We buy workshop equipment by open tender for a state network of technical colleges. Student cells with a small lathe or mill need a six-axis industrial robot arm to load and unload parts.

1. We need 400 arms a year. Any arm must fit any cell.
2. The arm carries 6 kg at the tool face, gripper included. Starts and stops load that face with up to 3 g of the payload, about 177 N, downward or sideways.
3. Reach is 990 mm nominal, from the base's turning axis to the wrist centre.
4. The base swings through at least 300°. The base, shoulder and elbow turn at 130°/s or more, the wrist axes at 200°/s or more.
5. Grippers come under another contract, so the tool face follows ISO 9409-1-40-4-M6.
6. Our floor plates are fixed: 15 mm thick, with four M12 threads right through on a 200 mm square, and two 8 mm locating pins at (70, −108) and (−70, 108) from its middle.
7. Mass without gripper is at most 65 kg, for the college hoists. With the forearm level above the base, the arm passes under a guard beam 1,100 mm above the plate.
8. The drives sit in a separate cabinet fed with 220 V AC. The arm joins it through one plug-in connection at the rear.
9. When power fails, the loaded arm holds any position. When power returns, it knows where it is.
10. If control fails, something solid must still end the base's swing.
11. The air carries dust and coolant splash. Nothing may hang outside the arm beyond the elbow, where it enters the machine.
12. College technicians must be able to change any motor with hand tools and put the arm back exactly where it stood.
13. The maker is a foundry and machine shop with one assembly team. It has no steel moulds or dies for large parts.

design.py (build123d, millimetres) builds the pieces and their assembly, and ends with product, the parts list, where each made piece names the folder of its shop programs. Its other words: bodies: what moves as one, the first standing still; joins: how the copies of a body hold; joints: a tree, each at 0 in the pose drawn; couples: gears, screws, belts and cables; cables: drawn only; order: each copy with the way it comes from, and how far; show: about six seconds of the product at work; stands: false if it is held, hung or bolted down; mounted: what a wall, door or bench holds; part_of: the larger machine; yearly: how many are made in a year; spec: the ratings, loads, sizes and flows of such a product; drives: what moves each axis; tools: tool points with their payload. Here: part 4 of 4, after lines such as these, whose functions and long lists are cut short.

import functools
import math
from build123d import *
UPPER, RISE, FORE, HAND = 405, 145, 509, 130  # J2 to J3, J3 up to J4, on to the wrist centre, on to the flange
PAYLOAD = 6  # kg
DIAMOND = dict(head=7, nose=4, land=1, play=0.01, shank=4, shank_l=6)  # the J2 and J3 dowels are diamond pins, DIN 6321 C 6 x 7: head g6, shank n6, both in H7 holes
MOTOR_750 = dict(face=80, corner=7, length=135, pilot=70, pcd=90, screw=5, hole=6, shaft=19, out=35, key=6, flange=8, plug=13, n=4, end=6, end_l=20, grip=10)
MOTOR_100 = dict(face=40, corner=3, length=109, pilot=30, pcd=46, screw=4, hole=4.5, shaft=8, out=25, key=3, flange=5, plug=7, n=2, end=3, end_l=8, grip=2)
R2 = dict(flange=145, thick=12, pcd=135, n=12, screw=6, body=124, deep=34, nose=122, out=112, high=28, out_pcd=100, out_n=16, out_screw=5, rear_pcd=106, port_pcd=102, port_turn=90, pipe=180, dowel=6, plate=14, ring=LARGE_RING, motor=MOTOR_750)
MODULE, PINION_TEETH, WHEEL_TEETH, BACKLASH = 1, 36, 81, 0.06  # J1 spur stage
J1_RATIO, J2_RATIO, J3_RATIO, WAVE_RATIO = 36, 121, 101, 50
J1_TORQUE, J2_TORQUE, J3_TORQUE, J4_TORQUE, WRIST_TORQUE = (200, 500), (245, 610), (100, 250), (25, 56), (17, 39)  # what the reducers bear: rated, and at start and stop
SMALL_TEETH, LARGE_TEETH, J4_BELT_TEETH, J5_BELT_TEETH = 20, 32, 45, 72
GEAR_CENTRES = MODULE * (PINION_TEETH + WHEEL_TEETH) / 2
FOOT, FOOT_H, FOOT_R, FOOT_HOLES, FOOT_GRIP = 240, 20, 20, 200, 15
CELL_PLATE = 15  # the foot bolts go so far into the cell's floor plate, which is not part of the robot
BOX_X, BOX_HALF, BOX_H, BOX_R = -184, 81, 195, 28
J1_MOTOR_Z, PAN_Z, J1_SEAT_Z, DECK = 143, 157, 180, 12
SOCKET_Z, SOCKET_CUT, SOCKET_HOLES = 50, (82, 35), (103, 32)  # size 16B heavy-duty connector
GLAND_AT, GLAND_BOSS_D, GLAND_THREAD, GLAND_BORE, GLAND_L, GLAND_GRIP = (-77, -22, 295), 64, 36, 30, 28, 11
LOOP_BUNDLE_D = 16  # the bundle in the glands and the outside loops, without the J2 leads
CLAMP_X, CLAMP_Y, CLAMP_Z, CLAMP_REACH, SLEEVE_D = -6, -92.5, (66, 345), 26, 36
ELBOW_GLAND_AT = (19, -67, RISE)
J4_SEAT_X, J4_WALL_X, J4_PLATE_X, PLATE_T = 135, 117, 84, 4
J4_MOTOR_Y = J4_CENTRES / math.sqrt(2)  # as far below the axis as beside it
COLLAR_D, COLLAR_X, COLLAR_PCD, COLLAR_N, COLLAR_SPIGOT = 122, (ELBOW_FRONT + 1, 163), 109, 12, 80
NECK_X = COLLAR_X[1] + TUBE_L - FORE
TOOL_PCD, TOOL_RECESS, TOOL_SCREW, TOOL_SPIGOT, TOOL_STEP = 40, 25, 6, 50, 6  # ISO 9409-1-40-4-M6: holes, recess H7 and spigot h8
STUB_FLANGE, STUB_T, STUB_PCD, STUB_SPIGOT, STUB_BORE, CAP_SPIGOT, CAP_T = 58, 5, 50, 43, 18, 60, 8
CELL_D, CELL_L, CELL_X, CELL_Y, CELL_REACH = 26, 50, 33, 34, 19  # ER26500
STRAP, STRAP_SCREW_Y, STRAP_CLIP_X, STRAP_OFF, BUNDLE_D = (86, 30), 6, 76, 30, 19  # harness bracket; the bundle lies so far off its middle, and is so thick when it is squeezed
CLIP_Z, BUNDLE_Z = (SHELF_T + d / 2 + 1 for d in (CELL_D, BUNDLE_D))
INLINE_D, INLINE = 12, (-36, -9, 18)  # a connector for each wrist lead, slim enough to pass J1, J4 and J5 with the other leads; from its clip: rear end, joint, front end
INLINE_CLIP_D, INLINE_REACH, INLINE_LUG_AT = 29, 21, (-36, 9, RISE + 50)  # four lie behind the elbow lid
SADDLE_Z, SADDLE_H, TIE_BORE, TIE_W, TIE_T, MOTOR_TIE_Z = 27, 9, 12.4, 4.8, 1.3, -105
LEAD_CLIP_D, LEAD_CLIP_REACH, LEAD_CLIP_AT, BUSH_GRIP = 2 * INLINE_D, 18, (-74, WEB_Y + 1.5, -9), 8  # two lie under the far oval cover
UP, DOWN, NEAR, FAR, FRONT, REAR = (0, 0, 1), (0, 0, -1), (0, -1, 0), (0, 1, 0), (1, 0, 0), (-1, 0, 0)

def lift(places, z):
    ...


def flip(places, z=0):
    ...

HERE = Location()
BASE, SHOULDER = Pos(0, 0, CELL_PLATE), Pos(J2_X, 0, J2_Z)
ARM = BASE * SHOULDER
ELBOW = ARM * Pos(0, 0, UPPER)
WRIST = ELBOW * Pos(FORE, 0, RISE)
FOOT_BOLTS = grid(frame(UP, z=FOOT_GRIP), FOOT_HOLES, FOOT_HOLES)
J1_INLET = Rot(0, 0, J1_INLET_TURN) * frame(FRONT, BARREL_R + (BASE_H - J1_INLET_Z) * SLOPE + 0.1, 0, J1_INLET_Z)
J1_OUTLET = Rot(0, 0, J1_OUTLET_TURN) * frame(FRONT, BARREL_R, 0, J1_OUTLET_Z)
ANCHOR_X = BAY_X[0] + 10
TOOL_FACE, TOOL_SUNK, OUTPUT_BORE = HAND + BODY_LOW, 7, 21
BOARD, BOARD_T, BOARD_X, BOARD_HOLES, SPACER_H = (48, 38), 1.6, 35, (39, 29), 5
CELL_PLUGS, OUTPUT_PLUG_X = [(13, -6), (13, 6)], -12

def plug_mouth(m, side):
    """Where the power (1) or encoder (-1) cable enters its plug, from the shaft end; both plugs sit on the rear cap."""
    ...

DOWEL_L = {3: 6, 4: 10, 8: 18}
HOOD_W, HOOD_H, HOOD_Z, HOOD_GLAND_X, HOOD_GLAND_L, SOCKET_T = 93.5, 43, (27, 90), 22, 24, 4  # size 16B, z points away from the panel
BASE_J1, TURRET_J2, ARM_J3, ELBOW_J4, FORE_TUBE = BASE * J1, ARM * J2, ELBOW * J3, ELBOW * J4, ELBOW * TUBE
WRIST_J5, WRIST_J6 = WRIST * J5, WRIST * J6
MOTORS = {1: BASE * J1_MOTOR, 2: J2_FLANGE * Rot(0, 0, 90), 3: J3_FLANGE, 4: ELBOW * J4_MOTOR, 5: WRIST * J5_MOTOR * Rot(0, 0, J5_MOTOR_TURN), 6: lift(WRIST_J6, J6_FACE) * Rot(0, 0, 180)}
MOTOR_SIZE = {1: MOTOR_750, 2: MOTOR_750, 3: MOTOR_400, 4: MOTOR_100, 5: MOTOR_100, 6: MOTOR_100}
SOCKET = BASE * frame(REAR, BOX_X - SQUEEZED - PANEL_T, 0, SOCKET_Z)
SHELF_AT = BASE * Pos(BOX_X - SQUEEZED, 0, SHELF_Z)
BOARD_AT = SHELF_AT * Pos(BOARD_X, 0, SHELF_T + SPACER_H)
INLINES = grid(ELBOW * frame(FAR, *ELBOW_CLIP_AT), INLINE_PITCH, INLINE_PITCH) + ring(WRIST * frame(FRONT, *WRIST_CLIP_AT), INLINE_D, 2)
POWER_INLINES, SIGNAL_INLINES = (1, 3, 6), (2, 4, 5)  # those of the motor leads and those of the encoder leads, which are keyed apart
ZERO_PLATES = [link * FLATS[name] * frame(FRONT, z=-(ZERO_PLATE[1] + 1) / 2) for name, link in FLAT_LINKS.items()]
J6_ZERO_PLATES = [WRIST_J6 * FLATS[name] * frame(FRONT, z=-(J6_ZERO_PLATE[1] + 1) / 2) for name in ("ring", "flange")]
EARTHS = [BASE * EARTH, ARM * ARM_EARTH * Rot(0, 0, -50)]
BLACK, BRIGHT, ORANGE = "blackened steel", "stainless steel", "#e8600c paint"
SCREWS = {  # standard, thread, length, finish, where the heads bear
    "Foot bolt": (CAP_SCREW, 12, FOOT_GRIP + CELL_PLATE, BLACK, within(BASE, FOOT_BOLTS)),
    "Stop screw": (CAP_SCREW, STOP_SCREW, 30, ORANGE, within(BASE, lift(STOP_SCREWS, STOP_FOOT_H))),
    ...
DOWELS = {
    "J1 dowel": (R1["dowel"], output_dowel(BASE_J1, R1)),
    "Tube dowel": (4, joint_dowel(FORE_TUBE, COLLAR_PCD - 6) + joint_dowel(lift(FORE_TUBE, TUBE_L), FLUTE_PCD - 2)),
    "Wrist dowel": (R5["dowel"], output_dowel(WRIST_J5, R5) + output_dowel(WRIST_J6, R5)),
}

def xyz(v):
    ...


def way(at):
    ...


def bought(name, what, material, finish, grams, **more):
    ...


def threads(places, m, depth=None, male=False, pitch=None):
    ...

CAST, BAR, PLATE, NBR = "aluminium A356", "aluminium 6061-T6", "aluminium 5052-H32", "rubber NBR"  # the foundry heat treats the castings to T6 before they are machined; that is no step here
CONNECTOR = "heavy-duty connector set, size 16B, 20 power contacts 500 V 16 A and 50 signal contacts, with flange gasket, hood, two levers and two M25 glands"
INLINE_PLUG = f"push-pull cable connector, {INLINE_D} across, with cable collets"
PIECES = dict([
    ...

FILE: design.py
    bought("Harness gland", f"conduit gland M{GLAND_THREAD} x 1.5 with sealing ring and split insert, for a {LOOP_BUNDLE_D} mm bundle in a {SLEEVE_D} mm sleeve", "PA6", "black plastic", 35, threads=threads([HERE], GLAND_THREAD, GLAND_GRIP, male=True)),
    bought("J5 cable bush", f"split rubber cable bush (grommet) for a {STUB_BORE} mm hole", NBR, "black rubber", 4),
    bought("Harness clamp", f"band clamp {SLEEVE_D} x 10 with screw tab", "stainless steel 304", BRIGHT, 12),
    bought("Connector housing", CONNECTOR, "aluminium", "#8b8e8d paint", 260),
    bought("Connector hood", CONNECTOR, "aluminium", "#8b8e8d paint", 300),
    bought("Connector lever", CONNECTOR, "stainless steel 304", BRIGHT, 25),
    bought("Hood gland", CONNECTOR, "brass", "chrome", 45),
    bought("Encoder cell", "lithium thionyl chloride primary cell ER26500 3.6 V 8.5 Ah, with fused leads and plug", "steel", "#1565b0 plastic", 55),
    bought("P-clip", f"P-clip {CELL_D} x 12", "PA6", "white plastic", 2),
    bought("Harness clip", f"rubber-lined P-clip {BUNDLE_D} x 12", "steel", "zinc steel", 7),
    *[bought(name, f"P-clip {d} x 10", "PA6", "white plastic", 2) for name, d in (("Connector clip", INLINE_CLIP_D), ("Lead clip", LEAD_CLIP_D))],
    bought("Tie saddle", f"cable tie saddle with M4 brass insert, and cable tie {TIE_W} x 200", "PA6", "white plastic", 3, threads=threads([HERE], 4, 8)),
    bought("Cable tie", f"nylon cable tie {TIE_W} wide, closed round an {MOTOR_750['face']} mm motor", "PA6", "white plastic", 2.5),
    *[bought(f"Wrist harness {half}", f"{INLINE_PLUG}, key code A, 7 contacts 250 V 5 A", "PA6-GF30", "black plastic", 6) for half in ("socket", "plug")],
    *[bought(f"Wrist signal {half}", f"{INLINE_PLUG}, key code B, 8 contacts 50 V 2 A", "PA6-GF30", "black plastic", 6) for half in ("socket", "plug")],
    bought("Board spacer", f"spacer sleeve 3.2 x 6 x {SPACER_H}", "brass", "brass", 1),
    bought("Earth terminal", "ring terminal M4, 2.5 mm2", "copper", "tin", 1),
    bought("Arm dowel", "diamond locating pin DIN 6321 C, head {} g6 x {head}, shank {shank} n6 x {shank_l}, hardened and ground".format(R2["dowel"], **DIAMOND), "steel", "bright steel", 1.4),
    *[(name, {"bought": f"ISO2338 {d}x{DOWEL_L[d]}"}) for name, (d, places) in DOWELS.items()],
    *[(name, {"bought": f"{standard} M{m}x{length}", "finish": finish}) for name, (standard, m, length, finish, places) in SCREWS.items()],
])
PIECES["Foot bolt"]["hosted"] = True


def one(*names):
    return [n if n.rpartition("-")[2].isdigit() else f"{n}-1" for n in names]


def every(*names):
    return [f"{n}-{k + 1}" for n in names for k in range(len(SCREWS[n][4]))]


def some(name, *numbers):
    return [f"{name}-{k}" for k in numbers]


MOTOR_COPY = {1: "750 W-1", 2: "750 W-2", 3: "400 W-1", 4: "100 W-1", 5: "100 W-2", 6: "100 W-3"}


def stator(k):
    return [f"{part} {MOTOR_COPY[k]}" for part in ("Stator", "Brake", "Encoder")]


def rotor(k):
    return [f"Rotor {MOTOR_COPY[k]}"]


def reducer(k):
    return [f"J{k} reducer {part}-1" for part in ("case", "output", "input")]


def inline(half, n):
    kind, numbers = ("harness", POWER_INLINES) if n in POWER_INLINES else ("signal", SIGNAL_INLINES)
    return f"Wrist {kind} {half}-{numbers.index(n) + 1}"


def inlines(*numbers):
    return [inline(half, n) for half in ("socket", "plug") for n in numbers]


BODIES = {
    "base": one("Base"),

    "turret": one("Turret", "J1 reducer output", "J1 guide tube", "J1 dowel", "J2 reducer case", "J2 motor flange", "J2 motor lid", "J2 lid gasket", "Harness gland-1", "Large O-ring-1", "Large O-ring-2", "J1 output O-ring", "Cable tie") + stator(2)
    + some("J2 grease pipe", 1, 2) + some("Pipe grommet", 1, 2) + some("Grease plug", 1, 2) + some("Plug seal", 1, 2, 5, 6) + some("Zero plate", 2, 3) + one("J1 grease plug-2", "Toothed washer-2")
    + every("J1 output screw", "J2 case screw", "J2 flange screw", "J2 motor screw", "J2 lid screw"),
    "upper arm": one("Upper arm", "J2 reducer output", "J3 reducer output", "Earth terminal-2", "Spring washer-2", "Earth screw-2") + some("Arm dowel", 1, 2) + some("Harness clamp", 1, 2) + some("Zero plate", 4, 5) + every("J2 output screw", "J3 output screw", "Clamp screw"),
    "elbow": one("Elbow housing", "J3 reducer case", "J3 motor flange", "J3 motor cover", "J3 cover gasket", "Elbow lid", "Elbow lid gasket", "Harness gland-2", "J4 reducer case", "J4 motor plate", "J4 belt") + some("Small O-ring", 1, 2)
    + one("Belt hatch", "Hatch gasket", "Connector clip", "Lead clip screw-2") + inlines(1, 2, 3, 4) + some("Zero plate", 6, 7) + some("Toothed washer", 3, 4, 5) + some("Spring washer", 3, 4) + some("Washer", 1, 2)
    + some("J3 grease pipe", 1, 2) + some("Pipe grommet", 3, 4) + some("Grease plug", 3, 4) + some("Plug seal", 3, 4, 7, 8)
    + stator(3) + stator(4) + some("Wrist motor screw", 1, 2) + every("J3 case screw", "J3 flange screw", "J3 motor screw", "J3 cover screw", "Elbow lid screw", "Hatch screw", "J4 case screw", "J4 plate screw"),
    "forearm": one("Forearm tube", "J4 collar", "J4 reducer output", "J4 guide sleeve", "Wrist carrier", "J5 reducer case", "J5 motor plate", "J5 belt", "J5 bearing cap", "J5 bearing outer ring") + some("Tube dowel", 1, 2)
    + one("Tie saddle", "Anchor seal", "Lead clip", "Lead clip screw", "Zero plate-8") + inlines(5, 6) + some("Toothed washer", 6, 7) + some("Spring washer", 5, 6) + some("Washer", 3, 4)
    + some("Oval cover", 1, 2) + some("Oval gasket", 1, 2) + stator(5) + some("Wrist motor screw", 3, 4) + every("J4 output screw", "Collar screw", "Tube screw", "Anchor screw", "J5 case screw", "J5 plate screw", "Cap screw", "Cover screw"),
    "wrist": one("Wrist body", "J5 reducer output", "J5 stub shaft", "J5 cable bush", "J5 bearing inner ring", "Wrist lid", "J6 motor plate", "J6 reducer case", "J6 retaining ring", "J6 lip seal", "Wrist dowel-1") + stator(6)
    + one("Wrist lid gasket", "Small toothed washer", "J6 zero plate-1") + some("J6 O-ring", 1, 2) + some("Wrist motor screw", 5, 6) + every("J5 output screw", "Stub screw", "Wrist lid screw", "J6 plate screw", "J6 ring screw"),
    "flange": one("Tool flange", "J6 reducer output", "Wrist dowel-2", "Flange O-ring", "J6 zero plate-2") + every("Tool flange screw"),
    "J1 input": one("J1 reducer input", "J1 wheel") + every("J1 wheel screw"),
    "J1 rotor": rotor(1) + one("J1 pinion", "Pinion set screw"),
    "J2 rotor": rotor(2) + one("J2 reducer input", "J2 input screw"),
    "J3 rotor": rotor(3) + one("J3 reducer input", "J3 input screw"),
    "J4 input": one("J4 reducer input", "J4 reducer pulley") + every("J4 pulley screw"),
    "J4 rotor": rotor(4) + one("Motor pulley-1", "Pulley set screw-1"),
    "J5 input": one("J5 reducer input", "Reducer pulley") + every("J5 pulley screw"),
    "J5 rotor": rotor(5) + one("Motor pulley-2", "Pulley set screw-2"),
    "J6 rotor": rotor(6) + one("J6 reducer input", "J6 input screw"),
}


def hinge(name, on, moves, at, axis, span=None):
    return {"name": name, "type": "hinge", "on": on, "moves": moves, "at": xyz(at.position), "axis": axis, **({"range": span} if span else {})}


def geared(follows, k, ratio):
    return {"follows": follows, "drive": f"J{k}", "ratio": ratio, "between": [f"J{k} reducer input-1", f"J{k} reducer output-1"], "unit": True}


def drive(k, torque, ratio, efficiency, limits):
    """The motor runs at 3000 rpm and peaks at three times its rated torque; the joint gets no more than its reducer bears."""
    rated, peak = (min(int(times * torque * ratio * efficiency), limit) for times, limit in zip((1, 3), limits))
    return {"joint": f"J{k}", "by": [stator(k)[0], *rotor(k)], "rated": rated, "peak": peak, "speed": int(3000 * 6 / ratio), "brake": True}


def put(names, come=None, travel=0):
    step = {"put": one(*[n for n in names if n[0] != "@"]) + [n for n in names if n[0] == "@"]}
    return {**step, "from": come if isinstance(come, (tuple, list)) else way(come), "travel": travel} if come else step


def fasten(name, *numbers):
    standard, m, length, finish, places = SCREWS[name]
    return put(some(name, *numbers) if numbers else every(name), places[numbers[0] - 1 if numbers else 0], length + 2)


def group(name, *steps):
    return {"group": name, "steps": list(steps)}


def captive(name, number, washer):
    """A screw goes in with its washer on it."""
    standard, m, length, finish, places = SCREWS[name]
    at, both = places[number - 1], f"{name} {number} with washer"
    return [group(both, put(some(name, number)), put([washer], flip(at), length + 2)), put([f"@{both}"], at, length + 2)]


def closed(name, washer, first=1, last=None):
    """The screws of a lid."""
    return [*captive(name, first, washer), fasten(name, *range(first + 1, (last or len(SCREWS[name][4])) + 1))]


def cartridge(k, rings):
    """Reducer, motor flange, motor and grease pipes go together on the bench; the input gear goes in on the motor's shaft."""
    ports = 2 * k - 3, 2 * k - 2
    return group(f"J{k} drive", put(reducer(k)[:2]), group(f"J{k} flange", put([f"J{k} motor flange"]), put(rings[1:], NEAR, 10), put(rings[:1], FAR, 10)), put([f"@J{k} flange"], FAR, 30), fasten(f"J{k} flange screw"),
                 group(f"J{k} motor", put(stator(k) + rotor(k)), put([f"J{k} reducer input"], NEAR, 40), fasten(f"J{k} input screw")), put([f"@J{k} motor"], FAR, 60), fasten(f"J{k} motor screw"),
                 put(some("Plug seal", *ports), FAR, 20), put(some(f"J{k} grease pipe", 1, 2), FAR, 25))


def greased(k):
    """The reducer is filled through one pipe until grease leaves the other."""
    ports = 2 * k - 3, 2 * k - 2
    return [put(some("Plug seal", *[n + 4 for n in ports]), FAR, 10), fasten("Grease plug", *ports)]


def clipped(clip, come, *numbers):
    return group(f"{clip} with connectors", put([clip]), *[put(inlines(n), come, 45) for n in numbers])


def belt_motor(k, out):
    n = k - 3
    return group(f"J{k} motor", put(stator(k) + rotor(k)), put([f"J{k} motor plate"], out, 30), put(some("Spring washer", 2 * n + 1, 2 * n + 2), [-c for c in out], 125), fasten("Wrist motor screw", 2 * n - 1, 2 * n),
                 put([f"Motor pulley-{n}"], out, 30), fasten("Pulley set screw", n))


ORDER = [
    # The base is built on a stand that turns it over; the robot is bolted down when it is finished.
    put(["Base"]), put(["J1 lip seal"], UP, 80), put(["J1 O-ring"], UP, 50), put(some("Blanking plug", 1, 2, 3), UP, 50),
    group("turret", put(["Turret"]), put(["J1 guide tube"], DOWN, 50), put(["J1 output O-ring"], DOWN, 100),
          group("J1 reducer", put(reducer(1)), put(["J1 dowel"], UP, 30)), put(["@J1 reducer"], DOWN, 130), fasten("J1 output screw"), put(["J1 wheel"], DOWN, 30), fasten("J1 wheel screw")),
    put(["@turret"], UP, 90), put(some("Case screw seal", *range(1, 8)), DOWN, 180), fasten("J1 case screw"),
    put(["Earth terminal-1"], DOWN, 150), put(["Spring washer-1"], DOWN, 150), fasten("Earth screw", 1), put(["Small O-ring-3"], DOWN, 150),
    group("J1 motor", put(stator(1) + rotor(1)), put(["J1 pinion"], UP, 40), fasten("Pinion set screw")),
    put(["@J1 motor"], DOWN, 190), fasten("J1 motor screw"), put(["J1 grease plug-1"], J1_INLET, 12), put(["J1 grease plug-2"], J1_OUTLET, 12),
    group("stop", put(["Stop block"]), put(["Stop buffer-1"], NEAR, 10), put(["Stop buffer-2"], FAR, 10)), put(["@stop"], UP, 80), fasten("Stop screw"),
    # The finished main harness is fed up from the base, one plug after the other, and out through the gland's hole while the J2 seat is still open.
    put(["Harness bracket-1"], DOWN, 150), fasten("Base bracket screw"), put(["Harness clip"], REAR, 200), fasten("Clip screw", 3),
    cartridge(2, some("Large O-ring", 1, 2)), put(["@J2 drive"], NEAR, 200), fasten("J2 case screw"), put(["Harness gland-1"], NEAR, 20),
    # Both dowels are pressed into the bare arm, with an anvil under the floor of each recess; a socket in the ram sets their lands. Their heads slide into the reducers.
    group("arm", put(["Upper arm"]), put(some("Arm dowel", 1, 2), FAR, 35)), put(["@arm"], NEAR, 50), fasten("J2 output screw"),
    group("elbow", put(["Elbow housing"]), cartridge(3, some("Small O-ring", 1, 2)), put(["@J3 drive"], NEAR, 170), fasten("J3 case screw"), put(["Harness gland-2"], NEAR, 20),
          group("J4 reducer", put(reducer(4)), put(["J4 reducer pulley"], REAR, 15), fasten("J4 pulley screw")), put(["@J4 reducer"], FRONT, 60), fasten("J4 case screw"),
          put(["J4 belt"], REAR, 180), belt_motor(4, FRONT), put(["@J4 motor"], REAR, 185), *captive("J4 plate screw", 1, "Washer-1"), *captive("J4 plate screw", 2, "Washer-2")),
    put(["@elbow"], FAR, 60), fasten("J3 output screw"),
    group("collar", put(["J4 collar"]), put(["J4 guide sleeve"], FRONT, 90), put(["Tube dowel-1"], FRONT, 15)), put(["@collar"], FRONT, 90), fasten("J4 output screw"), put(["Forearm tube"], FRONT, 20), fasten("Collar screw"),
    group("wrist", put(["Wrist carrier"]), group("body", put(["Wrist body"]), put(["Wrist dowel-1"], NEAR, 10)), put(["@body"], FRONT, 110),
          group("J5 reducer", put(reducer(5)), put(["Reducer pulley"], NEAR, 15), fasten("J5 pulley screw")), put(["@J5 reducer"], NEAR, 55), fasten("J5 case screw"), fasten("J5 output screw"),
          group("stub", put(["J5 stub shaft"]), put(["J5 bearing inner ring", "J5 bearing outer ring"], FAR, 12)), put(["@stub"], FAR, 50), fasten("Stub screw"),
          put(["J5 bearing cap"], FAR, 40), fasten("Cap screw"), belt_motor(5, NEAR), put(["@J5 motor"], NEAR, 150),
          {"put": ["J5 belt-1"], "in_place": "wound"},  # it is endless, and is slipped over its pulleys while the motor plate is loose
          *captive("J5 plate screw", 1, "Washer-3"), *captive("J5 plate screw", 2, "Washer-4"),
          group("J6 drive", put(["J6 motor plate"]), put(["J6 O-ring-1"], UP, 10), put(["J6 O-ring-2"], DOWN, 10), put(stator(6) + rotor(6), UP, 30), fasten("Wrist motor screw", 5, 6),
                put(["J6 reducer input"], DOWN, 30), fasten("J6 input screw"), put(reducer(6)[:2], DOWN, 35), fasten("J6 plate screw")),
          # The J6 motor goes in with its two short leads plugged on; their connectors are drawn out through the stub shaft, and the split bush follows.
          put(["@J6 drive"], DOWN, 145), put(["J5 cable bush"], FAR, 50),
          group("ring", put(["J6 retaining ring"]), put(["J6 lip seal"], DOWN, 12)), put(["@ring"], DOWN, 25), fasten("J6 ring screw"),
          group("flange", put(["Tool flange"]), put(["Wrist dowel-2"], UP, 10), put(["Flange O-ring"], UP, 10)), put(["@flange"], DOWN, 30), fasten("Tool flange screw"),
          # The wrist harness goes in through the neck, with its saddle tied on at the bench; its four rear plugs pass the J4 sleeve one after the other.
          put(["Tube dowel-2"], REAR, 15), put(["Tie saddle"], REAR, 40), put(["Anchor seal"], UP, 10), fasten("Anchor screw"),
          clipped("Lead clip", REAR, 5, 6), put(["@Lead clip with connectors"], FAR, 35), fasten("Lead clip screw", 1)),
    put(["@wrist"], FRONT, 20),
    *[{"put": [name], "path": [[-18, 0, 0], xyz(p.x_axis.direction * 60)]} for name, p in zip(every("Tube screw"), SCREWS["Tube screw"][4])],
    # The main harness is led on through the upper arm into the elbow, and plugged in behind the open lids.
    put(some("Harness clamp", 1, 2), NEAR, 60), fasten("Clamp screw"), put(["Earth terminal-2"], NEAR, 70), put(["Spring washer-2"], NEAR, 70), fasten("Earth screw", 2), {"put": ["Cable tie-1"], "in_place": "tied"},
    clipped("Connector clip", NEAR, 1, 2, 3, 4), put(["@Connector clip with connectors"], REAR, 50), fasten("Lead clip screw", 2),
    put(["Wrist lid gasket"], UP, 20), put(["Wrist lid"], UP, 20), *closed("Wrist lid screw", "Small toothed washer"),
    put(["Oval gasket-1"], NEAR, 20), put(["Oval cover-1"], NEAR, 20), *closed("Cover screw", "Toothed washer-6", 1, 6), put(["Oval gasket-2"], FAR, 20), put(["Oval cover-2"], FAR, 20), *closed("Cover screw", "Toothed washer-7", 7),
    put(["Elbow lid gasket"], REAR, 20), put(["Elbow lid"], REAR, 20), *closed("Elbow lid screw", "Toothed washer-4"),
    put(["Hatch gasket"], FAR, 20), put(["Belt hatch"], FAR, 20), *closed("Hatch screw", "Toothed washer-5"),
    group("J3 cover", put(["J3 motor cover"]), put(some("Pipe grommet", 3, 4), FAR, 10)), put(["J3 cover gasket"], FAR, 90), put(["@J3 cover"], FAR, 90), *closed("J3 cover screw", "Toothed washer-3"), *greased(3),
    group("J2 lid", put(["J2 motor lid"]), put(some("Pipe grommet", 1, 2), FAR, 10)), put(["J2 lid gasket"], FAR, 20), put(["@J2 lid"], FAR, 20), *closed("J2 lid screw", "Toothed washer-2"), *greased(2),
    group("panel", put(["Connector panel"]), put(["Connector housing"], REAR, 20), fasten("Connector screw"), put(["Battery bracket"], FRONT, 20), fasten("Bracket screw", 1, 2),
          put(some("Board spacer", 1, 2, 3, 4), UP, 30), put(["Battery board"], UP, 30), fasten("Board screw"), put(some("P-clip", 1, 2), UP, 30), put(some("Encoder cell", 1, 2), FRONT, 60), fasten("Clip screw", 1, 2)),
    # The base lid has no gasket; a bead of sealant goes round its edge when it is screwed on.
    put(["Panel gasket"], REAR, 20), put(["@panel"], REAR, 80), *closed("Panel screw", "Toothed washer-1"), put(["Base lid"], DOWN, 30), fasten("Base lid screw"), put(["Rating plate"], NEAR, 10),
    # The zero plates are glued on with the robot measured into its zero pose.
    *[put([f"Zero plate-{k}"], at, 10) for k, at in enumerate(ZERO_PLATES, 1)], *[put([f"J6 zero plate-{k}"], at, 10) for k, at in enumerate(J6_ZERO_PLATES, 1)],
    *[{"put": [name], "path": [[0, 0, 2 * FOOT_H + CELL_PLATE], [0, math.copysign(FOOT / 2, p.position.Y), 0]]} for name, p in zip(every("Foot bolt"), FOOT_BOLTS)],
    put(["Connector hood"], REAR, 30), put(some("Hood gland", 1, 2), REAR, 20), put(["Connector lever-1"], FAR, 40), put(["Connector lever-2"], NEAR, 40),
]


# ---------------------------------------------------------------- harness
def stops(body, at, *rows):
    """Points and headings along a way, given in the coordinates of a link."""
    return [(body, (at * Pos(*p)).position, Vector(*heading).normalized()) for p, heading in rows]


def strand(trunk, a, b):
    """One cable of the bundle, a and b off its middle; the bundle does not twist."""
    out, before = [], trunk[0][2]
    across = Vector(UP).cross(before).normalized()
    for body, p, heading in trunk:
        across, before = across - (before + heading) * (across.dot(heading) / (1 + before.dot(heading))), heading
        out.append((body, p + across * a + heading.cross(across) * b, heading))
    return out


def bundled(trunk, slot, loop_slot):
    """One cable of the main harness; the bundle closes up above J1, where the J2 leads leave it."""
    n = len(THROUGH_J1)
    return strand(trunk, *slot)[:n] + strand(trunk, *loop_slot)[n:]


def into_plug(body, k, side):
    return [(body, (MOTORS[k] * Pos(plug_mouth(MOTOR_SIZE[k], side))).position, -Vector(*way(MOTORS[k])))]


def beside_motor(body, k, side, z):
    mouth = plug_mouth(MOTOR_SIZE[k], side)
    return [(body, (MOTORS[k] * Pos(mouth.X, mouth.Y + 0.5, z)).position, -Vector(*way(MOTORS[k])))]


def cable(d, finish, through):
    return {"d": d, "finish": finish, "through": [[body, xyz(p), xyz(heading)] for body, p, heading in through]}


def ending(body, k, side, z):
    return beside_motor(body, k, side, z) + into_plug(body, k, side)


# The bundle twists between two holds at J1 (clip and gland), J4 (connectors and saddle) and J5 (connectors and bush); at J2 and J3 it bends in its sleeve.
INSERT_X, STRAP_Z = BOX_X + 8, J1_MOTOR_Z - STRAP_CLIP_X
TO_CLIP = stops("base", BASE, ((INSERT_X, 0, SOCKET_Z), FRONT), ((-132, -22, 62), (1, -0.8, 0.2)), ((-80, -46, 46), (1, -0.1, -0.7)), ((-26, -24, 28), (1, 0.9, 0.3)), ((0, 0, STRAP_Z - 3), UP))  # slack, to tilt the panel out
THROUGH_J1 = TO_CLIP + stops("base", BASE, ((0, 0, 140), UP)) + stops("turret", BASE, ((0, 0, 258), UP))
TO_GLAND = stops("turret", BASE, ((-16, 17, 291), (-0.7, 0.7, 0.5)), ((-55, 27, 297), (-1, -0.35, -0.05)), ((GLAND_AT[0], -4, GLAND_AT[2]), NEAR))
SHOULDER_LOOP = stops("turret", BASE, ((GLAND_AT[0], GLAND_AT[1] - 22, GLAND_AT[2]), NEAR), ((-72, -114, 277), (0.4, -1, -0.2)), ((2, -161, 296), (1, 0.1, 0.45)))
SHOULDER_LOOP += stops("upper arm", ARM, ((-18, -142, -29), (0.45, 0.7, 1)), ((CLAMP_X, CLAMP_Y, CLAMP_Z[0] - 6), UP), ((CLAMP_X, CLAMP_Y, CLAMP_Z[0] + 70), UP))
ELBOW_LOOP = stops("upper arm", ARM, ((CLAMP_X, CLAMP_Y, CLAMP_Z[1] - 50), UP), ((CLAMP_X, CLAMP_Y, CLAMP_Z[1] + 6), UP), ((-6, -169, 427), (0.3, -1, 0.15)))
ELBOW_LOOP += stops("elbow", ELBOW, ((-14, -229, 107), (-0.1, 0.25, 1)), ((-3, -168, 156), (0.3, 1, 0)), ((ELBOW_GLAND_AT[0], ELBOW_GLAND_AT[1] - 22, RISE), FAR))
TO_ELBOW = THROUGH_J1 + TO_GLAND + SHOULDER_LOOP + ELBOW_LOOP + stops("elbow", ELBOW, ((ELBOW_GLAND_AT[0], -57, RISE), FAR))
TO_CONNECTORS = TO_ELBOW + stops("elbow", ELBOW, ((1, -36, RISE + 15), (-1, 0, 0.8)))
THROUGH_J4 = stops("elbow", ELBOW, ((J4_PLATE_X - 22, 0, RISE), FRONT), ((J4_PLATE_X, 0, RISE), FRONT))
THROUGH_J4 += stops("forearm", ELBOW, ((COLLAR_X[1] + 6, 0, RISE), FRONT), ((210, 22, RISE), (1, 0.2, 0.6)), ((250, 0, RISE + 22), (1, -0.9, -0.3)), ((286, -17, RISE - 6), (1, 0, -0.7)))  # slack
THROUGH_J4 += stops("forearm", WRIST, ((NECK_X - 8, -16, 2), (1, 0.1, 0.4)), ((ANCHOR_X, 0, SADDLE_Z - SADDLE_H - TIE_BORE / 2), (1, 1, 0)))
ROUND_J5 = stops("forearm", WRIST, ((-24, 64, -27), FRONT), ((2, 65, -30), FRONT))
ROUND_J5 += stops("wrist", WRIST, ((29, 65, 0), UP), ((-16, 67, 35), REAR), ((-35, 68, 17), DOWN), ((-18, 69, 0), FRONT), ((0, 51, 0), NEAR), ((0, 42, 0), NEAR))  # a loose turn about the axis
SLOTS = {2: ((5.9, -0.6), (5.5, 5)), 3: ((-0.5, -6.4), (-5.4, -5.1)), 4: ((1.3, 6.8), (-6.6, 3.4)), 5: ((-4, -0.8), (4.5, -5.9)), 6: ((0.4, 1.9), (-2.9, 5.1)), "earth": (-8, 0.1)}  # places in the bundle
LOOP_SLOTS = {**SLOTS, 3: ((0.1, -5), (-4.7, -3.7)), 4: ((1.9, 5.1), (-5.4, 2.6)), 5: ((-1.6, 0.2), (4.9, -3.5)), 6: ((4.8, 1), (-2.5, 5.4)), "earth": (-6.5, -0.7)}
WRIST_SLOTS = {5: ((2.6, 2.6), (2.6, -2.6)), 6: ((-2.6, -2.6), (-2.6, 2.6))}
INLINE_OF, INLINE_TURN = {(5, 1): 2, (5, -1): 1, (6, 1): 0, (6, -1): 3}, (16, 22)  # which connector in the elbow parts which lead; the radii that the leads turn by


def lead(side, d, through):
    """The power lead (side 1) or the encoder lead (side -1) of a motor."""
    return cable(d, "orange plastic", through) if side > 0 else cable(4, "green plastic", through)


def motor_cables(k, trunk, d, end, start=lambda side: [], slots=None):
    first, then = (slots, slots) if slots else (SLOTS, LOOP_SLOTS)
    return [lead(side, d, start(side) + bundled(trunk, *places) + end(side)) for side, *places in zip((1, -1), first[k], then[k])]


def half_turn(k, side, end, heading):
    """Where a lead has come round from one end of its connector; those of the rear pair go round outside the others."""
    n = INLINE_OF[k, side]
    r = INLINE_TURN[n in (1, 2)]
    return stops("elbow", INLINES[n], ((r, 0, end + math.copysign(r, end)), heading))


def to_socket(k, side):
    return half_turn(k, side, INLINE[0], REAR) + stops("elbow", INLINES[INLINE_OF[k, side]], ((0, 0, INLINE[0]), FAR))


def from_plug(k, side):
    return stops("elbow", INLINES[INLINE_OF[k, side]], ((0, 0, INLINE[2]), FAR)) + half_turn(k, side, INLINE[2], FRONT)


def under_j5_motor(side):
    at = INLINES[4 + (side > 0)]
    return stops("forearm", WRIST, ((-138, 21 - 3 * side, -8), (0, 0.7, -1))) + stops("forearm", at, ((0, 0, INLINE[0]), FRONT))


def j6_lead(side):
    x, y, z = (WRIST.inverse() * MOTORS[6] * Pos(plug_mouth(MOTOR_100, side))).position
    first = stops("forearm", INLINES[4 + (side > 0)], ((0, 0, INLINE[2]), FRONT))
    return lead(side, 5, first + strand(ROUND_J5, -2 if side > 0 else 2.5, 0) + stops("wrist", WRIST, ((x, y + 0.3, z - 8), UP)) + into_plug("wrist", 6, side))


def cell_lead(s):
    end = SHELF_AT * Pos(CELL_X + CELL_L / 2, s * CELL_Y, CLIP_Z)
    return cable(2.5, "red plastic", stops("base", end, ((0, 0, 0), FRONT), ((12, -s * 10, 10), (0, -s, 1))) + stops("base", BOARD_AT, ((22, s * 9, 30), REAR), ((*CELL_PLUGS[s > 0], BOARD_T), DOWN)))


# Rails, all from the cabinet through the base connector (3 kVA, 220 V AC); their fuses and overcurrent trips are in the cabinet:
#   motor power, 220 V three-phase from six servo drives: J1 and J2 4.5 A (13.5 peak) on 4 x 1 mm2, J3 2.8 A (8.4) on 4 x 0.5, J4 to J6 1 A (3) on 4 x 0.3; orange cables
#   brakes, 24 V DC 2.3 A in all, one drive output for each axis: two more cores in the same orange cable
#   encoders, 5 V DC 0.15 A each and a serial pair to each drive's feedback input: green cables
#   turn counters, 3.6 V 0.3 mA from two cells through the battery board's diodes: two more cores in each green cable, taken up at the connector
#   earth: from the connector's PE contact to a stud in the base and one in the upper arm; the other links have it through their motors' earth cores, and each gasketed lid through a toothed washer
# The cabinet's two-channel stop circuit cuts the drives and lets the brakes close. The arm has no other sensor, button or fan.
CABLES = [
    cable(SLEEVE_D, "black fabric", SHOULDER_LOOP),
    cable(SLEEVE_D, "black fabric", ELBOW_LOOP),
    *[cable(16, "dark grey rubber", stops("base", SOCKET, ((s * HOOD_GLAND_X, 0, HOOD_Z[1] + 3), REAR), ((s * HOOD_GLAND_X, 0, HOOD_Z[1] + 50), REAR)) + stops("base", BASE, (middle, (-1, -0.9, -0.12)), (end, (-0.8, -1, -0.05))))
      for s, middle, end in ((-1, (-468, -114, 35), (-578, -242, 20)), (1, (-496, -74, 35), (-630, -180, 20)))],
    *[cable(d, finish, stops("base", BASE, ((INSERT_X, y, SOCKET_Z), FRONT), ((-105, y + 20, 24), FRONT), ((-40, y + 40, 70 + y / 2), (0.5, 0.1, 1)), ((GEAR_CENTRES + side * 13 - 26, 60 - 3 * side, 118 + y / 9), FRONT)) + ending("base", 1, side, -52))
      for side, y, d, finish in ((1, 30, 7, "orange plastic"), (-1, 20, 4, "green plastic"))],
    *motor_cables(2, THROUGH_J1, 7, lambda side: stops("turret", BASE, ((-4, 24, 300 - 2 * side), (0.1, 0.6, 1))) + ending("turret", 2, side, -50)),
    *motor_cables(3, TO_ELBOW, 6, lambda side: stops("elbow", ELBOW, ((6 + side * 10, -12, RISE - 34), (-0.2, 0.7, -1)), ((side * 10, 13, 68), (0, 0.35, -1))) + ending("elbow", 3, side, -50)),
    *motor_cables(4, TO_ELBOW, 5, lambda side: stops("elbow", ELBOW, ((50 + 4 * side, -14, RISE + 22), (0.8, 1, 0.2)), ((62 + 4 * side, J4_MOTOR_Y + side * 6 - 8, RISE + 10), (-0.4, 0.7, -0.8))) + ending("elbow", 4, side, -56)),
    *[c for k in (5, 6) for c in motor_cables(k, TO_CONNECTORS, 5, functools.partial(to_socket, k))],
    *motor_cables(5, THROUGH_J4, 5, lambda side: into_plug("forearm", 5, side), functools.partial(from_plug, 5), WRIST_SLOTS),
    *motor_cables(6, THROUGH_J4, 5, under_j5_motor, functools.partial(from_plug, 6), WRIST_SLOTS),
    j6_lead(1), j6_lead(-1),
    cell_lead(-1), cell_lead(1),
    cable(3, "red plastic", stops("base", BOARD_AT, ((OUTPUT_PLUG_X, 0, BOARD_T), UP), ((10, 0, 42), FRONT), ((48, 8, 0), DOWN)) + stops("base", BASE, ((INSERT_X + 20, 16, SOCKET_Z + 13), REAR), ((INSERT_X, 16, SOCKET_Z + 11), REAR))),
    cable(3, "#9acd32 plastic", stops("base", BASE, ((INSERT_X, -32, SOCKET_Z), FRONT), ((-120, -58, 40), (1, -0.2, 0.1)), ((-92, -64, 88), (0.2, 0.4, 1)), ((-82, -14, 134), (0.6, 1, 0.3))) + stops("base", EARTHS[0], ((-15, 0, 2), FRONT))),
    cable(3, "#9acd32 plastic", bundled(THROUGH_J1 + TO_GLAND + SHOULDER_LOOP[:-1], SLOTS["earth"], LOOP_SLOTS["earth"]) + stops("upper arm", ARM, ((-17, -88, 86), (-0.1, 0.3, 1)), ((-5, -77, 101), (1, 0.4, 0))) + stops("upper arm", EARTHS[1], ((-15, 0, 2), EARTHS[1].x_axis.direction))),
]

product = {
    "name": "Six-axis industrial robot arm, 6 kg",
    "yearly": 400,
    "pieces": PIECES,
    "bodies": BODIES,
    "joins": [
        *[[*one(a, b), "press"] for a, b in (
            ("J1 guide tube", "Turret"), ("J4 guide sleeve", "J4 collar"), ("J1 lip seal", "Base"), ("J6 lip seal", "J6 retaining ring"), ("J5 cable bush", "J5 stub shaft"), ("J5 bearing inner ring", "J5 stub shaft"),
            ("J1 dowel", "J1 reducer output"), ("Arm dowel-1", "Upper arm"), ("Arm dowel-2", "Upper arm"), ("Tube dowel-1", "J4 collar"), ("Tube dowel-2", "Wrist carrier"),
            ("Wrist dowel-1", "Wrist body"), ("Wrist dowel-2", "Tool flange"), *[(plug, "Base") for plug in some("Blanking plug", 1, 2, 3)])],
        *[[*one(a, b), "glue"] for a, b in (
            ("Rating plate", "Base"), ("Stop buffer-1", "Stop block"), ("Stop buffer-2", "Stop block"), ("J6 zero plate-1", "J6 retaining ring"), ("J6 zero plate-2", "Tool flange"),
            *zip(some("Zero plate", *range(1, 9)), ("Base", "Turret", "Turret", "Upper arm", "Upper arm", "Elbow housing", "Elbow housing", "J4 collar")))],
        *[[*one(f"Pipe grommet-{k}", lid), "snap"] for k, lid in enumerate(("J2 motor lid", "J2 motor lid", "J3 motor cover", "J3 motor cover"), 1)],
        *[[f"Encoder cell-{k}", f"P-clip-{k}", "clamp"] for k in (1, 2)],
        *[[inline("plug", k), "Connector clip-1" if k <= 4 else "Lead clip-1", "clamp"] for k in range(1, 7)],
        ["Cable tie-1", "Brake 750 W-2", "tie"],
    ],
    "joints": [  # the ranges are the controller's; only J1 has a hard stop, just beyond its range
        hinge("J1", "base", "turret", BASE_J1, UP, [-170, 170]),
        hinge("J2", "turret", "upper arm", TURRET_J2, FAR, [-85, 120]),
        hinge("J3", "upper arm", "elbow", ARM_J3, FAR, [-130, 70]),
        hinge("J4", "elbow", "forearm", ELBOW_J4, FRONT, [-180, 180]),
        hinge("J5", "forearm", "wrist", WRIST_J5, FAR, [-210, 30]),
        hinge("J6", "wrist", "flange", WRIST_J6, DOWN, [-360, 360]),
        hinge("J1 input", "base", "J1 input", BASE_J1, UP), hinge("J1 rotor", "base", "J1 rotor", MOTORS[1], UP),
        hinge("J2 rotor", "turret", "J2 rotor", MOTORS[2], FAR), hinge("J3 rotor", "elbow", "J3 rotor", MOTORS[3], FAR),
        hinge("J4 input", "elbow", "J4 input", ELBOW_J4, FRONT), hinge("J4 rotor", "elbow", "J4 rotor", MOTORS[4], FRONT),
        hinge("J5 input", "forearm", "J5 input", WRIST_J5, FAR), hinge("J5 rotor", "forearm", "J5 rotor", MOTORS[5], FAR),
        hinge("J6 rotor", "wrist", "J6 rotor", MOTORS[6], DOWN),
    ],
    "couples": [
        geared("J1 input", 1, -J1_RATIO), geared("J2 rotor", 2, J2_RATIO), geared("J3 rotor", 3, -J3_RATIO),
        geared("J4 input", 4, -WAVE_RATIO), geared("J5 input", 5, -WAVE_RATIO), geared("J6 rotor", 6, -WAVE_RATIO),
        {"follows": "J1 rotor", "drive": "J1 input", "ratio": -WHEEL_TEETH / PINION_TEETH, "between": ["J1 pinion-1", "J1 wheel-1"]},
        *[{"follows": f"J{k} rotor", "drive": f"J{k} input", "between": one(f"Motor pulley-{k - 3}", large), "belt": f"J{k} belt-1"} for k, large in ((4, "J4 reducer pulley"), (5, "Reducer pulley"))],
    ],
    "drives": [
        drive(1, 2.39, J1_RATIO * WHEEL_TEETH / PINION_TEETH, 0.8, J1_TORQUE), drive(2, 2.39, J2_RATIO, 0.8, J2_TORQUE), drive(3, 1.27, J3_RATIO, 0.8, J3_TORQUE),
        *[drive(k, 0.32, WAVE_RATIO * LARGE_TEETH / SMALL_TEETH, 0.7, limits) for k, limits in ((4, J4_TORQUE), (5, WRIST_TORQUE))], drive(6, 0.32, WAVE_RATIO, 0.7, WRIST_TORQUE),
    ],
    "tools": [{"on": "Tool flange-1", "at": xyz(lift(WRIST_J6, TOOL_FACE).position), "payload_kg": PAYLOAD}],
    "cables": CABLES,
    "order": ORDER,
    "show": [
        {"move": {"J1": -60, "J2": 35, "J3": 5, "J5": -40}, "seconds": 1.3},
        {"move": {"J2": 52, "J3": 2, "J5": -54, "J6": 90}, "seconds": 0.7},
        {"move": {"J2": 0, "J3": -20, "J5": -70}, "seconds": 0.9},
        {"move": {"J1": 60, "J4": 180, "J5": -150, "J6": -90}, "seconds": 1.3},
        {"move": {"J2": 45, "J3": 0, "J4": 0, "J5": -45, "J6": -270}, "seconds": 1.2},
        {"move": {"J1": 0, "J2": 0, "J3": 0, "J5": 0, "J6": 0}, "seconds": 1.2},
    ],
    "stands": False,
    "mounted": ["Base-1", *every("Foot bolt")],
    "part_of": "robot cell with its mounting plate and control cabinet",
    "spec": {
        "grams": 50000,
        "volts": 220,
        "loads": [{"on": "Tool flange-1", "newtons": round(3 * 9.81 * PAYLOAD), "way": way} for way in (DOWN, FAR)],  # the payload at 3 g
        "mates": [["Tool flange-1", f"PCD {TOOL_PCD}"], ["Base-1", f"holes {FOOT_HOLES}"]],
    },
}
